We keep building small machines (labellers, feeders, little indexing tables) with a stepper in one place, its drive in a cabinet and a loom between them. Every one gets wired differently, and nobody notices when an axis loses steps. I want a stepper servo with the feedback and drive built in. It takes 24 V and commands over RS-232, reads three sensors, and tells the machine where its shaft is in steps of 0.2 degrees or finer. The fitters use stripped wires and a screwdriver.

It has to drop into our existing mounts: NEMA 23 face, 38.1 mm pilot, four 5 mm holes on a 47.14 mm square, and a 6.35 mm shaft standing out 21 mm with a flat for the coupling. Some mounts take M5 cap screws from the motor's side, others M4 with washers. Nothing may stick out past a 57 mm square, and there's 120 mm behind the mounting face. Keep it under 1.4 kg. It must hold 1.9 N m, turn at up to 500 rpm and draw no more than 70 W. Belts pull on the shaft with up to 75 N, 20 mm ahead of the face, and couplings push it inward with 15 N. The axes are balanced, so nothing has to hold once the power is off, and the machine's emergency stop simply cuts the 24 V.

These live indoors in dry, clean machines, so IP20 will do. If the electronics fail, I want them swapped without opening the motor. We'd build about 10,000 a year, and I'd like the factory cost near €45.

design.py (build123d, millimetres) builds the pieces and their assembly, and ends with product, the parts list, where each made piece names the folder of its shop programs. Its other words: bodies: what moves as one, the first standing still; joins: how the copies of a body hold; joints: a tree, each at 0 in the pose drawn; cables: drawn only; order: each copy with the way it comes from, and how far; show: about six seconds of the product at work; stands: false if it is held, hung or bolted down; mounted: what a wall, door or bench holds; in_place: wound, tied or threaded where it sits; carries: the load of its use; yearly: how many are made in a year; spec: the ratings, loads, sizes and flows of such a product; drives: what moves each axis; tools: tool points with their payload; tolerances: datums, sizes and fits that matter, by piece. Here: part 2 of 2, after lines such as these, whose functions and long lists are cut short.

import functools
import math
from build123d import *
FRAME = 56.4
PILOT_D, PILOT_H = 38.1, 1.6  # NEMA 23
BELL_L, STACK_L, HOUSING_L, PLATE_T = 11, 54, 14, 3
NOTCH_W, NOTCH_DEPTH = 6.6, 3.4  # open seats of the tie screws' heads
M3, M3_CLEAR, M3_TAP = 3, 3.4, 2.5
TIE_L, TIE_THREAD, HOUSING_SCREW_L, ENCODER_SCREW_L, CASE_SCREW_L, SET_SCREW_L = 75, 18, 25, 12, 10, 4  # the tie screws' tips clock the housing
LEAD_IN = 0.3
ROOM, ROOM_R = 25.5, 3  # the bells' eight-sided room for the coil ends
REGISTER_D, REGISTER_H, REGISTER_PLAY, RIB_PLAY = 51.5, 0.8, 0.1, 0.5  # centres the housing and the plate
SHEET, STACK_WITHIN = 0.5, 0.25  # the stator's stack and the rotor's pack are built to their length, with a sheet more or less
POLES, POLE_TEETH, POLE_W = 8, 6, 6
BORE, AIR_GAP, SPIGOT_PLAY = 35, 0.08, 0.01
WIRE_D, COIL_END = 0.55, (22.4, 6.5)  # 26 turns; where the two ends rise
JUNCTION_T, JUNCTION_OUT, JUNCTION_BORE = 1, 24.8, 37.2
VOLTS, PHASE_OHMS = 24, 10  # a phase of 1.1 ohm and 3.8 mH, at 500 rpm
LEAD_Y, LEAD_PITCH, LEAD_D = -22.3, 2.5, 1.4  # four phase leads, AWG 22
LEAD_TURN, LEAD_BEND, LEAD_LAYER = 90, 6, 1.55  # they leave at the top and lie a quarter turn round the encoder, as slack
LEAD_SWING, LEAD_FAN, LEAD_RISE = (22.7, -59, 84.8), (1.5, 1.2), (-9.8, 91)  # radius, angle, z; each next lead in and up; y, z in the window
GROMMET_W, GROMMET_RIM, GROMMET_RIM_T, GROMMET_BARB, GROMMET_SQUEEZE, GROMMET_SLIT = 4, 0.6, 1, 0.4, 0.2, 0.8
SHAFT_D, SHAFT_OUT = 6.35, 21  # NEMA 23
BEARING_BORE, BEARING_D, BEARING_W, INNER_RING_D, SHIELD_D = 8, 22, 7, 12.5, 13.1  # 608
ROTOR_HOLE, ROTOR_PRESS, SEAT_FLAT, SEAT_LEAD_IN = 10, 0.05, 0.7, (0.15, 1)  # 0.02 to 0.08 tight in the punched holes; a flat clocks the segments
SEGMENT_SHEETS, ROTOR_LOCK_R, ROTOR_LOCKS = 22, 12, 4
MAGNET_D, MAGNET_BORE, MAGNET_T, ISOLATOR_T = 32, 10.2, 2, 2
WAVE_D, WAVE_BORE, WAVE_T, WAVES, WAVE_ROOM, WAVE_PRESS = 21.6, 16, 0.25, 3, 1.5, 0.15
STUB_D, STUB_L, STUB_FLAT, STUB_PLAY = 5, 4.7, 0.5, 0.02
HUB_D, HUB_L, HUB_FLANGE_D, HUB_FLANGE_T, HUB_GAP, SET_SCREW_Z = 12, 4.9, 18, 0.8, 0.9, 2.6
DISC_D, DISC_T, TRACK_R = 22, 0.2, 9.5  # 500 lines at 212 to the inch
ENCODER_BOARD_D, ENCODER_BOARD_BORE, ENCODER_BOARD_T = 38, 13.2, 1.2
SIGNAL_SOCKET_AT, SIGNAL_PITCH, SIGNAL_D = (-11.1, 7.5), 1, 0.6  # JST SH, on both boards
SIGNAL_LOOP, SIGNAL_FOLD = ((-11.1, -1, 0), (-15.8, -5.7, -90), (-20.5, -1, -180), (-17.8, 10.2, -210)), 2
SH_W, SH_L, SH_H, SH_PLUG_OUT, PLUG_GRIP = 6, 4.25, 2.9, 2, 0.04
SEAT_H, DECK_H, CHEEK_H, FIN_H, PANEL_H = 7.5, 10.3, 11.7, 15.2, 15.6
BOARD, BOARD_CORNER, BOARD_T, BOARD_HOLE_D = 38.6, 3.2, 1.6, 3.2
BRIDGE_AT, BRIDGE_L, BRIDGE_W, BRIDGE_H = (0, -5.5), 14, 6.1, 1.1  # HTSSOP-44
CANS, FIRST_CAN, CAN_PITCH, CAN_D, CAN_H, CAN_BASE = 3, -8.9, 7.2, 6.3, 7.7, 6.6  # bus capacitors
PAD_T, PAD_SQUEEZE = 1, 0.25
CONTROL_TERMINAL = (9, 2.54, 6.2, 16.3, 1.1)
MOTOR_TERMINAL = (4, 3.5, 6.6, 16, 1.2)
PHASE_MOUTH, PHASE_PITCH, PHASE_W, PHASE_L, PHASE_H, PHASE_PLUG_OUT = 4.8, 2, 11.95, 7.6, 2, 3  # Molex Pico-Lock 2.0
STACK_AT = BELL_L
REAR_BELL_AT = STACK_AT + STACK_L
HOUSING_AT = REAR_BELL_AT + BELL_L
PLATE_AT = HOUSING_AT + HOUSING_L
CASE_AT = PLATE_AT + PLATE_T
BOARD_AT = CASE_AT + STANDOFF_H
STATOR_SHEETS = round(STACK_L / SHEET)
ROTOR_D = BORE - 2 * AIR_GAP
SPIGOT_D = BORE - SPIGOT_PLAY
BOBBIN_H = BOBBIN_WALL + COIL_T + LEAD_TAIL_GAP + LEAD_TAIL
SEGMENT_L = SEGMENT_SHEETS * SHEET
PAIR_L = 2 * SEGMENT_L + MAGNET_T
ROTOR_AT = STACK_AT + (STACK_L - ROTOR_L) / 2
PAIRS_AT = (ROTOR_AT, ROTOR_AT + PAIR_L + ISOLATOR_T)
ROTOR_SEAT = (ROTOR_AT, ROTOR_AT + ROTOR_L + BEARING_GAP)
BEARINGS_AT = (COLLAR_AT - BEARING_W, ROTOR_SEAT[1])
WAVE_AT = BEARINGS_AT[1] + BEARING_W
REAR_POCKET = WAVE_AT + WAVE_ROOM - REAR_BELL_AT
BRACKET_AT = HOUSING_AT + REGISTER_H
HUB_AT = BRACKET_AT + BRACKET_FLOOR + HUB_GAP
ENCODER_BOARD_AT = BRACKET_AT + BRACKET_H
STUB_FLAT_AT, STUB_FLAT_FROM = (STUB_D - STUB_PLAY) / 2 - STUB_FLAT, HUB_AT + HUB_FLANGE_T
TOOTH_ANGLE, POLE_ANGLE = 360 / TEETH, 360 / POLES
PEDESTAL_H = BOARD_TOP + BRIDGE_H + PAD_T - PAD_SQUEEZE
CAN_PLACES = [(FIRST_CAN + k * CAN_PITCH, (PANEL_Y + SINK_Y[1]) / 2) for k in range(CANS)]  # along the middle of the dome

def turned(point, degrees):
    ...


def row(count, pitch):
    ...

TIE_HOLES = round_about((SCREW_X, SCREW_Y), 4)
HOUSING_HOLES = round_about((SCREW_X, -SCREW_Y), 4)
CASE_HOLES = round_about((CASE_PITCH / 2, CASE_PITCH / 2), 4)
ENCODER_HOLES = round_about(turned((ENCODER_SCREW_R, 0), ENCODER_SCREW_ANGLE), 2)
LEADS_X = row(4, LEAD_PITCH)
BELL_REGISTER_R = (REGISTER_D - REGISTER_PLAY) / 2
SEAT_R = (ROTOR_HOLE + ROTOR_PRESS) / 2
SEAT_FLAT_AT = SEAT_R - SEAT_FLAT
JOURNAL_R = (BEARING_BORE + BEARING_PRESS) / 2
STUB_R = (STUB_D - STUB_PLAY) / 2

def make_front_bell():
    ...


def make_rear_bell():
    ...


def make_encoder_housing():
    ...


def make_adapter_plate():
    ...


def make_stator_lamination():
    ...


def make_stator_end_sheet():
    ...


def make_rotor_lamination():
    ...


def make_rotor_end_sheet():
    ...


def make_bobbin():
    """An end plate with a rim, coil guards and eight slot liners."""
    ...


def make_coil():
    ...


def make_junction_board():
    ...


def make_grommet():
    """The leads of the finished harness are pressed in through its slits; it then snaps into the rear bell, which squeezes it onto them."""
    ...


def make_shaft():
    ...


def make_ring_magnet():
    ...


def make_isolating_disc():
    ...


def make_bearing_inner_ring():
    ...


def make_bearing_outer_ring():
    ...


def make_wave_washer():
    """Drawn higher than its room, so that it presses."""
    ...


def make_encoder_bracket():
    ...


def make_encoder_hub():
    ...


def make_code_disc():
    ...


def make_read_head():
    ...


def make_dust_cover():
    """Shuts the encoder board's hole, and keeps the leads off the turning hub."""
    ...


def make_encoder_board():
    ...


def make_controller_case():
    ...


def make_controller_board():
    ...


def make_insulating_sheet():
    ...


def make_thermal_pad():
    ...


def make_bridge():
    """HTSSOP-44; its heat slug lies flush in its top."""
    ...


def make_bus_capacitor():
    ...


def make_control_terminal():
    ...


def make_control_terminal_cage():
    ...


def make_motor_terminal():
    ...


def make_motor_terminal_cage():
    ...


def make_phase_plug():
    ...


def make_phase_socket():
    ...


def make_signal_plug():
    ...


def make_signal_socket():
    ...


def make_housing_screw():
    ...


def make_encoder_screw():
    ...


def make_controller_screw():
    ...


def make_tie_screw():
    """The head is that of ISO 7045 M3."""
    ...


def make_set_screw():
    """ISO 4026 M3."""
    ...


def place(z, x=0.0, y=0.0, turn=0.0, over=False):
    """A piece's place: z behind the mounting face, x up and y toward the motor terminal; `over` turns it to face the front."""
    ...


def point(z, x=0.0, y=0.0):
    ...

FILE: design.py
# A pair's second segment is turned over, which sets it half a tooth from the first: both pierced end sheets face the magnet.
SEGMENTS = [(pair + over * PAIR_L, over) for pair in PAIRS_AT for over in (False, True)]
SHEET_PLACES = [[place(z + (-k if over else k) * SHEET, over=over) for k in range(SEGMENT_SHEETS)] for z, over in SEGMENTS]
SH_MOUTH = SIGNAL_SOCKET_AT[1] - SH_L / 2
SIGNAL_PLACES = (place(ENCODER_BOARD_AT + ENCODER_BOARD_T, SIGNAL_SOCKET_AT[0], SH_MOUTH), place(BOARD_AT, SIGNAL_SOCKET_AT[0], SH_MOUTH, over=True))
PHASE_PLACE = place(BOARD_AT, 0, PHASE_MOUTH, over=True)
PARTS_AT = BOARD_AT + BOARD_T

if __name__ == "__main__":
    stator_lamination, rotor_lamination, rotor_end_sheet = make_stator_lamination(), make_rotor_lamination(), make_rotor_end_sheet()
    bobbin, coil, magnet = make_bobbin(), make_coil(), make_ring_magnet()
    inner_ring, outer_ring = make_bearing_inner_ring(), make_bearing_outer_ring()
    tie_screw, housing_screw, encoder_screw, controller_screw = make_tie_screw(), make_housing_screw(), make_encoder_screw(), make_controller_screw()
    control_cage, motor_cage, capacitor = make_control_terminal_cage(), make_motor_terminal_cage(), make_bus_capacitor()
    signal_socket, signal_plug = make_signal_socket(), make_signal_plug()
    assembly = Compound(children=[
        place(0) * make_front_bell(),  # Front bell-1
        *[place(STACK_AT + k * SHEET) * stator_lamination for k in range(STATOR_SHEETS - 1)],  # Stator lamination
        place(REAR_BELL_AT - SHEET) * make_stator_end_sheet(),  # Stator end sheet-1
        place(STACK_AT, over=True) * bobbin,  # Bobbin-1
        place(REAR_BELL_AT) * bobbin,  # Bobbin-2
        *[place(STACK_AT + STACK_L / 2, turn=k * POLE_ANGLE) * coil for k in range(POLES)],  # Stator coil
        place(REAR_BELL_AT + BOBBIN_H, turn=LEAD_TURN) * make_junction_board(),  # Junction board-1
        place(0) * make_shaft(),  # Shaft-1
        *[at * rotor_lamination for segment in SHEET_PLACES for at in segment[:-1]],  # Rotor lamination
        *[segment[-1] * rotor_end_sheet for segment in SHEET_PLACES],  # Rotor end sheet
        *[place(z + SEGMENT_L) * magnet for z in PAIRS_AT],  # Rotor magnet
        place(ROTOR_AT + PAIR_L) * make_isolating_disc(),  # Isolating disc-1
        *[place(z) * inner_ring for z in BEARINGS_AT],  # Bearing inner ring
        *[place(z) * outer_ring for z in BEARINGS_AT],  # Bearing outer ring
        place(WAVE_AT - WAVE_PRESS / 2) * make_wave_washer(),  # Wave washer-1
        place(REAR_BELL_AT) * make_rear_bell(),  # Rear bell-1
        *[place(NOTCH_DEPTH, x, y, over=True) * tie_screw for x, y in TIE_HOLES],  # Tie screw
        place(BRACKET_AT, turn=LEAD_TURN) * make_grommet(),  # Grommet-1
        place(BRACKET_AT) * make_encoder_bracket(),  # Encoder bracket-1
        place(HUB_AT) * make_encoder_hub(),  # Encoder hub-1
        place(HUB_AT + HUB_FLANGE_T) * make_code_disc(),  # Encoder disc-1
        place(HUB_AT + SET_SCREW_Z, 0, -STUB_FLAT_AT - SET_SCREW_L) * Rot(90, 0, 0) * make_set_screw(),  # Set screw, thread lock-1
        place(ENCODER_BOARD_AT) * make_encoder_board(),  # Encoder board-1
        place(ENCODER_BOARD_AT, 0, TRACK_R) * make_read_head(),  # Encoder read head-1
        place(ENCODER_BOARD_AT + ENCODER_BOARD_T) * make_dust_cover(),  # Dust cover-1
        *[place(ENCODER_BOARD_AT + ENCODER_BOARD_T, x, y) * encoder_screw for x, y in ENCODER_HOLES],  # Encoder screw, thread lock
        place(HOUSING_AT) * make_encoder_housing(),  # Encoder housing-1
        place(PLATE_AT) * make_adapter_plate(),  # Adapter plate-1
        *[place(CASE_AT, x, y) * housing_screw for x, y in HOUSING_HOLES],  # Housing screw
        place(CASE_AT) * make_insulating_sheet(),  # Insulating sheet-1
        place(BOARD_AT) * make_controller_board(),  # Controller board-1
        place(PARTS_AT, *BRIDGE_AT) * make_bridge(),  # Bridge driver-1
        *[place(PARTS_AT, x, y) * capacitor for x, y in CAN_PLACES],  # Bus capacitor
        place(PARTS_AT, CONTROL_TERMINAL[3]) * make_control_terminal(),  # Control terminal-1
        *[place(PARTS_AT, CONTROL_TERMINAL[3], y) * control_cage for y in row(*CONTROL_TERMINAL[:2])],  # Control terminal cage
        place(PARTS_AT, 0, MOTOR_TERMINAL[3], turn=90) * make_motor_terminal(),  # Motor terminal-1
        *[place(PARTS_AT, x, MOTOR_TERMINAL[3], turn=90) * motor_cage for x in row(*MOTOR_TERMINAL[:2])],  # Motor terminal cage
        PHASE_PLACE * make_phase_socket(),  # Phase socket-1
        PHASE_PLACE * make_phase_plug(),  # Phase plug-1
        *[at * signal_socket for at in SIGNAL_PLACES],  # Signal socket
        *[at * signal_plug for at in SIGNAL_PLACES],  # Signal plug
        place(CASE_AT + PEDESTAL_H - PAD_T, *BRIDGE_AT) * make_thermal_pad(),  # Thermal pad-1
        place(CASE_AT) * make_controller_case(),  # Controller case-1
        *[place(CASE_AT + SEAT_H, x, y) * controller_screw for x, y in CASE_HOLES],  # Controller screw, thread lock
    ])


# ================================================================ product
def copies(name, count, first=1):
    return [f"{name}-{k}" for k in range(first, first + count)]


def made(folder, material, finish, **more):
    return {"folder": folder, "material": material, "finish": finish, **more}


def bought(name, material, finish, grams, **more):
    return {"bought": name, "material": material, "finish": finish, "grams": grams, **more}


def put(names, way, travel):
    return {"put": [names] if isinstance(names, str) else names, "from": way, "travel": travel}


def stacked(sheets, way):
    return [{"put": sheets[:1]}, *[put(sheet, way, 2) for sheet in sheets[1:]]]


REAR, FRONT, FAR = [1, 0, 0], [-1, 0, 0], [0, 1, 0]
STATOR_STACK = [*copies("Stator lamination", STATOR_SHEETS - 1), "Stator end sheet-1"]
ROTOR_STACKS = [[*copies("Rotor lamination", SEGMENT_SHEETS - 1, 1 + k * (SEGMENT_SHEETS - 1)), f"Rotor end sheet-{k + 1}"] for k in range(len(SEGMENTS))]
COILS, BUS_CAPACITORS = copies("Stator coil", POLES), copies("Bus capacitor", CANS)
CONTROL_CAGES, MOTOR_CAGES = copies("Control terminal cage", CONTROL_TERMINAL[0]), copies("Motor terminal cage", MOTOR_TERMINAL[0])
CONTROL_BLOCK, MOTOR_BLOCK = "screw terminal 9-way, 2.54 pitch, 150 V 6 A", "screw terminal 4-way, 3.5 pitch, 300 V 10 A"
IRON = "electrical steel M400-50A"
SPIGOT_AT = ([SPIGOT_D / 2, 0, BELL_L + LEAD_IN], [SPIGOT_D / 2, 0, -LEAD_IN])
POCKET_FLOOR_R = BEARING_D / 2 - 1


def via(z, at, heading=None, climb=0.0):
    """A lead's point; it heads for the rear, or across the shaft at `heading` degrees from X."""
    x, y = turned((1, 0), heading or 0)
    return ["frame", point(z, *at), REAR if heading is None else [climb, -y, x]]


def quarter_bend(radius):
    """How far a lead has gone on and aside, half way round a bend."""
    return radius * math.sqrt(0.5), radius * (1 - math.sqrt(0.5))


def phase_lead(k, colour):
    """Out of the grommet, round the encoder in layers, then side by side up through the plate to the plug."""
    start, way = turned((LEADS_X[k], LEAD_Y), LEAD_TURN), row(4, PHASE_PITCH)[k]
    out, bend = BRACKET_AT + GROMMET_RIM_T, LEAD_BEND + k * LEAD_LAYER

    def bent(on, aside, climb):
        angle = math.degrees((LEADS_X[k] - aside) / -LEAD_Y)
        return via(out + on, turned((-LEAD_Y, 0), angle), angle - 90, climb)

    return {"d": LEAD_D, "finish": f"{colour} plastic", "through": [
        via(REAR_BELL_AT + BOBBIN_H + JUNCTION_T, start), via(out, start), bent(*quarter_bend(bend), 1), bent(bend, bend, 0),
        via(LEAD_SWING[2] + k * LEAD_FAN[1], turned((LEAD_SWING[0] - k * LEAD_FAN[0], 0), LEAD_SWING[1]), 180, 0.1),
        via(LEAD_RISE[1], (way, LEAD_RISE[0]), 90, 0.55), via(BOARD_AT - PHASE_H / 2, (way, PHASE_MOUTH - PHASE_PLUG_OUT), 90)]}


def signal_lead(lane, colour):
    """Out and along the housing's wall, folded back over itself, and up through the plate to the plug."""
    plan = [(SIGNAL_SOCKET_AT[0], SH_MOUTH - SH_PLUG_OUT, 0), *SIGNAL_LOOP]
    low, high = ENCODER_BOARD_AT + ENCODER_BOARD_T + SH_H / 2, BOARD_AT - SH_H / 2
    under, turn, (on, aside) = low - 0.7, plan[-1][2], quarter_bend(SIGNAL_FOLD)
    over = under + 2 * SIGNAL_FOLD

    def at(x, y, turn, ahead=0.0):
        u, v = turned((lane, -ahead), turn)
        return x + u, y + v

    return {"d": SIGNAL_D, "finish": f"{colour} plastic", "through": [
        *[via(z, at(*p), p[2] - 90) for z, p in zip((low, low, under + 0.3, under, under), plan)],
        via(under + aside, at(*plan[-1], on), turn - 90, 1), via(under + SIGNAL_FOLD, at(*plan[-1], SIGNAL_FOLD)), via(over - aside, at(*plan[-1], on), turn + 90, 1),
        *[via(z, at(*p), p[2] + 90, climb) for z, climb, p in zip((over, over, over, PLATE_AT + 1.7, high), (0, 0, 0, 0.55, 0), plan[::-1])]]}


product = {
    "name": "Integrated closed-loop stepper servo motor, NEMA 23",
    "yearly": 10000,
    "pieces": {
        "Front bell": made("front_bell", "aluminium A380", "aluminium"),
        "Rear bell": made("rear_bell", "aluminium A380", "aluminium"),
        "Stator lamination": made("stator_lamination", IRON, "black paint"),
        "Stator end sheet": made("stator_end_sheet", IRON, "black paint"),
        "Bobbin": made("bobbin", "PA6", "white plastic"),
        "Stator coil": bought(f"enamelled copper wire {WIRE_D} mm, class F, 26 turns wound on the pole", "copper", "copper", 8),
        "Junction board": made("junction_board", "FR4", "green plastic"),
        "Shaft": made("shaft", "stainless steel 303", "stainless steel"),
        "Rotor lamination": made("rotor_lamination", IRON, "steel"),
        "Rotor end sheet": made("rotor_end_sheet", IRON, "steel"),
        "Rotor magnet": bought(f"ring magnet NdFeB N35SH {MAGNET_D} x {MAGNET_BORE} x {MAGNET_T}, axial, supplied unmagnetised", "NdFeB", "nickel", 10.8),
        "Isolating disc": made("isolating_disc", "aluminium 5052-H32", "aluminium"),
        # Both bearings are ordered as 608-2Z/C3: the wider clearance allows for the shaft's k5 seats.
        "Bearing inner ring": {"bought": "BEARING 608"},
        "Bearing outer ring": {"bought": "BEARING 608"},
        "Wave washer": bought("bearing preload wave washer 21.6 x 16 x 0.25 for 608, three waves, free height 2.5, 40 N at 1.5", "spring steel", "blackened steel", 0.4, flexible=True),
        "Tie screw": bought(f"long pan head screw M3x{TIE_L}, cross recess, class 8.8", "bolt steel 23MnB4", "blackened steel", 4.5, threads=[
            {"male": True, "d": M3, "pitch": 0.5, "from": [0, 0, TIE_THREAD - TIE_L], "to": [0, 0, -TIE_L]}]),
        "Grommet": made("grommet", "rubber NBR", "black rubber"),
        "Encoder bracket": made("encoder_bracket", "PA6-GF30", "black plastic"),
        "Encoder hub": made("encoder_hub", "aluminium 6061-T6", "aluminium"),
        "Encoder disc": bought("reflective code disc 22 x 12 x 0.2, 500 lines", "stainless steel 304", "chrome", 0.45),
        "Set screw, thread lock": {"bought": f"ISO4026 M3x{SET_SCREW_L}"},
        "Encoder board": made("encoder_board", "FR4", "green plastic"),
        "Encoder read head": bought("reflective optical encoder AEDR-8300-1W2, quadrature, 3.3 V", "PC", "dark grey plastic", 0.05),
        "Dust cover": made("dust_cover", "PET", "black plastic"),
        "Encoder screw, thread lock": {"bought": f"ISO4762 M3x{ENCODER_SCREW_L}", "finish": "nickel"},
        "Encoder housing": made("encoder_housing", "aluminium A380", "black paint"),
        "Adapter plate": made("adapter_plate", "aluminium A380", "black paint"),
        "Housing screw": {"bought": f"ISO4762 M3x{HOUSING_SCREW_L}", "finish": "nickel"},
        "Insulating sheet": made("insulating_sheet", "PET", "white plastic"),
        "Controller board": made("controller_board", "FR4", "green plastic"),
        "Bridge driver": bought("dual H-bridge chip DRV8262DDV, 60 V, 0.1 ohm a bridge, HTSSOP-44 with its heat slug on top", "bakelite", "black plastic", 0.25),
        "Bus capacitor": bought("polymer hybrid capacitor EEH-ZA1H330XP, 33 uF 50 V, 1.6 A ripple, 10000 h at 105 C", "aluminium 1050-H14", "aluminium", 0.45),
        "Control terminal": bought(CONTROL_BLOCK, "PA6", "white plastic", 0.9),
        "Control terminal cage": bought(CONTROL_BLOCK, "brass C260", "nickel", 0.3),
        "Motor terminal": bought(MOTOR_BLOCK, "PA6", "black plastic", 0.6),
        "Motor terminal cage": bought(MOTOR_BLOCK, "brass C260", "nickel", 0.55),
        "Phase socket": bought("socket Molex Pico-Lock 205338-0004, 4-way, 2.0 pitch, 4.5 A", "PA6", "black plastic", 0.3),
        "Phase plug": bought("plug Molex Pico-Lock 2.0, 4-way, with crimp contacts for AWG 22, 4.5 A", "PA6", "black plastic", 0.2),
        "Signal socket": bought("socket JST SM04B-SRSS-TB, 4-way, 1 A", "PA6", "white plastic", 0.1),
        "Signal plug": bought("plug JST SHR-04V-S with crimp contacts, 1 A", "PA6", "white plastic", 0.05),
        "Thermal pad": made("thermal_pad", "silicone", "light blue rubber"),
        "Controller case": made("controller_case", "aluminium A380", "black paint"),
        "Controller screw, thread lock": {"bought": f"ISO4762 M3x{CASE_SCREW_L}", "finish": "nickel"},
    },
    "bodies": {
        "frame": ["Front bell-1"],
        "rotor": ["Shaft-1", *sum(ROTOR_STACKS, []), *copies("Rotor magnet", 2), "Isolating disc-1",
                  *copies("Bearing inner ring", 2), "Encoder hub-1", "Encoder disc-1", "Set screw, thread lock-1"],
    },
    # The die presses each sheet's interlocks into the next one; that join isn't listed from sheet to sheet
    # The tie screws clamp the stator's stack between the bells.
    "joins": [
        *[[sheet, "Shaft-1", "press"] for stack in ROTOR_STACKS for sheet in stack],
        *[[coil, f"Bobbin-{k}", "linked"] for coil in COILS for k in (1, 2)],
        *[[coil, "Junction board-1", "solder"] for coil in COILS],
        ["Junction board-1", "Bobbin-2", "glue"],  # the winding's varnish
        ["Rotor magnet-1", "Rotor end sheet-1", "glue"], ["Rotor magnet-2", "Rotor end sheet-3", "glue"],  # bonded on both faces, as is the disc
        ["Isolating disc-1", ROTOR_STACKS[1][0], "glue"],
        *[[inner, "Shaft-1", "press"] for inner in copies("Bearing inner ring", 2)],
        ["Grommet-1", "Rear bell-1", "snap"],
        ["Encoder disc-1", "Encoder hub-1", "glue"], ["Dust cover-1", "Encoder board-1", "glue"],
        *[[part, "Encoder board-1", "solder"] for part in ("Encoder read head-1", "Signal socket-1")],
        *[[part, "Controller board-1", "solder"] for part in ("Bridge driver-1", *BUS_CAPACITORS, *CONTROL_CAGES, *MOTOR_CAGES, "Phase socket-1", "Signal socket-2")],
        ["Phase plug-1", "Phase socket-1", "press"],  # its contacts grip, and two side latches lock it
        *[[f"Signal plug-{k}", f"Signal socket-{k}", "press"] for k in (1, 2)],
        ["Insulating sheet-1", "Adapter plate-1", "glue"],
        ["Thermal pad-1", "Controller case-1", "glue"],
    ],
    "joints": [{"name": "shaft", "type": "hinge", "on": "frame", "moves": "rotor", "at": point(0), "axis": REAR}],
    # Direct drive, no brake: two phases of 1.1 ohm at 2.8 A rms hold 1.9 N m.
    # The rated torque is that at low speed; above about 210 rpm the controller limits the current to what gives the shaft 42 W, or 0.8 N m at 500 rpm, to draw no more than 70 W
    "drives": [{"joint": "shaft", "by": ["Stator coil-1", "Rotor magnet-1"], "rated": 1.3, "peak": 1.9, "speed": 3000, "brake": False}],
    "tools": [{"on": "Shaft-1", "at": point(-20), "payload_kg": 7.5}],  # there is no tool: this is the shaft's side load of 75 N
    # Rails
    #   VM    24 V (12 to 36), 3 A, from the host's supply on ways 1 (plus) and 2 of the control terminal, through a 5 A fuse and a MOSFET that
    #         blocks a reversed supply. Its suppressor clamps at 58 V, under the 60 V of the bridges and the converter.
    #         Three bus capacitors bear 4.8 A of the chopper's ripple, which is 1.8 A at most
    #   3V3   0.3 A, from VM by a step-down converter: processor, memory, RS-232 chip and encoder
    # Loads and inputs
    #   phase A (coils 1, 3, 5, 7)   first bridge of U2, 4 A peak; red and blue leads from the phase plug to the junction board
    #   phase B (coils 2, 4, 6, 8)   second bridge of U2, 4 A peak; green and black leads. The motor terminal carries the same four lines
    #   encoder                      the processor's quadrature timer; four signal leads: 3V3, A, B, ground
    #   RS-232 and three sensors     ways 3 to 9 of the control terminal
    #   thermistor                   under the controller board, facing the encoder; an analogue input of the processor
    # There is no brake, fan or stop button: the machine's emergency stop cuts VM. Above 38 V the bridges short the windings, which take the braking energy.
    # U2 loses 3.2 W at full current and stands 30 C over the case. Full current without pause needs the flange on a metal frame: at rest the
    # controller halves it unless the encoder shows the shaft giving way, and from 75 C at the thermistor it folds it back, so that encoder, plugs and chips stay under 85 C.
    "cables": [*[phase_lead(k, colour) for k, colour in enumerate(("red", "blue", "black", "green"))],
               *[signal_lead(lane, colour) for lane, colour in zip(row(4, SIGNAL_PITCH), ("red", "yellow", "white", "black"))]],
    "order": [
        # The stack is honed as one before it is wound. The phase harness, crimped into its plug and tested, is soldered to the junction board.
        {"group": "stator", "steps": [
            *stacked(STATOR_STACK, REAR), put("Bobbin-1", FRONT, 30), put("Bobbin-2", REAR, 30),
            {"put": COILS, "in_place": "wound"}, put("Junction board-1", REAR, 10)]},
        *[{"group": f"segment {k + 1}", "steps": stacked(stack, FRONT if over else REAR)} for k, (stack, (_, over)) in enumerate(zip(ROTOR_STACKS, SEGMENTS))],
        # The pack is pressed along the flat against the collar, and ground between the shaft's centres before the bearings go against their shoulders.
        {"group": "rotor", "steps": [
            {"put": ["Shaft-1"]},
            *[put(part, REAR, 80) for part in ("@segment 1", "Rotor magnet-1", "@segment 2", "Isolating disc-1", "@segment 3", "Rotor magnet-2", "@segment 4")],
            put(["Bearing inner ring-1", "Bearing outer ring-1"], FRONT, 40), put(["Bearing inner ring-2", "Bearing outer ring-2"], REAR, 30)]},
        {"group": "code wheel", "steps": [{"put": ["Encoder hub-1"]}, put("Encoder disc-1", REAR, 10)]},
        {"group": "encoder board", "steps": [
            {"put": ["Encoder board-1"]}, put("Encoder read head-1", FRONT, 5), put("Signal socket-1", REAR, 5), put("Dust cover-1", REAR, 5)]},
        {"group": "controller board", "steps": [
            {"put": ["Controller board-1"]}, put(["Bridge driver-1", *BUS_CAPACITORS], REAR, 10), put("Signal socket-2", FRONT, 5), put("Phase socket-1", FRONT, 10),
            put(["Control terminal-1", *CONTROL_CAGES], REAR, 10), put(["Motor terminal-1", *MOTOR_CAGES], REAR, 10)]},
        {"group": "case", "steps": [{"put": ["Controller case-1"]}, put("Thermal pad-1", FRONT, 10)]},
        # The controller is closed on its plate. It then stands on the housing's far edge like an open lid, and both plugs go in through the plate's window.
        {"group": "controller", "steps": [
            {"put": ["Adapter plate-1"]}, put("Insulating sheet-1", REAR, 5), put("@controller board", REAR, 15), put("@case", REAR, 20),
            put(copies("Controller screw, thread lock", 4), REAR, 15),
            {"put": ["Phase plug-1"], "path": [[0, 6, 0], [-10, 0, 0]]}, {"put": ["Signal plug-2"], "path": [[0, 3.5, 0], [-10, 0, 0]]}]},
        # The motor is built upright on the rear bell: the washer lies in its pocket, and the phase plug drops through its slot.
        # Once it is closed, one pulse magnetises both magnets the same way.
        {"put": ["Rear bell-1"]},
        put("Wave washer-1", FRONT, 15), put("@stator", FRONT, 15), put("@rotor", FRONT, 100), put("Front bell-1", FRONT, 40),
        put(copies("Tie screw", 4), FRONT, 80), put("Grommet-1", REAR, 8),
        put("Encoder bracket-1", REAR, 12), put("@code wheel", REAR, 10), put("Set screw, thread lock-1", FAR, 12),
        put("@encoder board", REAR, 10), put(copies("Encoder screw, thread lock", 2), REAR, 15), put("Signal plug-1", FAR, 5),
        put("Encoder housing-1", REAR, 15), put("@controller", REAR, 10), put(copies("Housing screw", 4), REAR, 30),
    ],
    "show": [{"move": {"shaft": 90}, "seconds": 0.7}, {"move": {"shaft": 180}, "seconds": 0.7}, {"move": {"shaft": 1080}, "seconds": 2.6, "steady": True},
             {"move": {"shaft": 0}, "seconds": 2}],
    # At their worst these fits, the warm bells and the 75 N side load take 0.06 of the 0.08 air gap.
    # With the stack to its length, the read head stands 1.1 to 2.5 from the disc, and the washer presses with 20 to 45 N.
    "tolerances": {
        "Front bell": {"general": "ISO 2768-mK", "datums": [[ROOM + 1.5, 0, BELL_L], SPIGOT_AT[0]], "features": [
            {"at": SPIGOT_AT[0], "size": "js6"}, {"at": [0, 0, BEARINGS_AT[0] + BEARING_W / 2], "d": BEARING_D, "size": "H6", "position": 0.025, "ra": 0.8},
            {"at": [POCKET_FLOOR_R, 0, BEARINGS_AT[0]], "place": 0.05}, {"at": [PILOT_D / 2, 0, -PILOT_H / 2], "size": [-0.05, 0], "position": 0.075}]},
        "Rear bell": {"general": "ISO 2768-mK", "datums": [[ROOM + 1.5, 0, 0], SPIGOT_AT[1]], "features": [
            {"at": SPIGOT_AT[1], "size": "js6"}, {"at": [0, 0, REAR_POCKET - BEARING_W / 2], "d": BEARING_D, "size": "H6", "position": 0.025, "ra": 0.8},
            {"at": [POCKET_FLOOR_R, 0, REAR_POCKET], "place": 0.05}, {"at": [POCKET_FLOOR_R, 0, BELL_L + REGISTER_H], "place": 0.05},
            {"at": [BELL_REGISTER_R, 0, BELL_L + LEAD_IN], "size": "h8"}]},
        "Shaft": {"general": "ISO 2768-fH", "datums": [[JOURNAL_R, 0, z + BEARING_W / 2] for z in BEARINGS_AT], "features": [
            {"at": [SHAFT_D / 2, 0, -SHAFT_OUT / 2], "size": [-0.013, 0], "position": 0.05},
            *[{"at": [JOURNAL_R, 0, z + BEARING_W / 2], "size": "js5", "ra": 0.4} for z in BEARINGS_AT],  # k5, drawn at its middle
            {"at": [SEAT_R, 0, sum(ROTOR_SEAT) / 2], "size": "js6", "position": 0.01},
            {"at": [0, -SEAT_FLAT_AT, sum(ROTOR_SEAT) / 2], "place": 0.02}, {"at": [STUB_R, 0, HUB_AT + STUB_L / 2], "size": "js7", "position": 0.03},
            {"at": [JOURNAL_R + 0.4, 0, ROTOR_SEAT[1]], "place": 0.05}, {"at": [STUB_R + 0.6, 0, HUB_AT], "place": 0.05}]},
        **{sheet: {"features": [{"at": [0, 0, SHEET / 2], "d": BORE, "size": "H6"}]} for sheet in ("Stator lamination", "Stator end sheet")},
        **{sheet: {"features": [{"at": [0, ROTOR_HOLE / 2, SHEET / 2], "size": [-0.025, 0.025]}, {"at": [0, 0, SHEET / 2], "d": ROTOR_D, "size": "h6", "position": 0.01}]}
           for sheet in ("Rotor lamination", "Rotor end sheet")},
        "Encoder hub": {"general": "ISO 2768-fH", "features": [{"at": [0, 0, HUB_L / 2], "d": STUB_D, "size": "H7"}]},
        "Encoder housing": {"general": "ISO 2768-mK", "features": [{"at": [REGISTER_D / 2, 0, REGISTER_H], "size": "H8"}]},
    },
    "carries": [{"on": ["Shaft-1"], "newtons": 75}],
    "stands": False,
    "mounted": ["Front bell-1"],
    "spec": {"grams": 1250, "size": [SHAFT_OUT + CASE_AT + PANEL_H, FRAME, FRAME], "volts": VOLTS, "watts": 70, "ip": 20, "rpm": 500, "mates": [["Front bell-1", "NEMA 23"]],
             "loads": [{"joint": "shaft", "newton_metres": 1.9}, {"on": "Shaft-1", "newtons": 75, "way": [0, 0, -1], "at": point(-20)},
                       {"on": "Shaft-1", "newtons": 15, "way": REAR, "at": point(-SHAFT_OUT)}]},
}
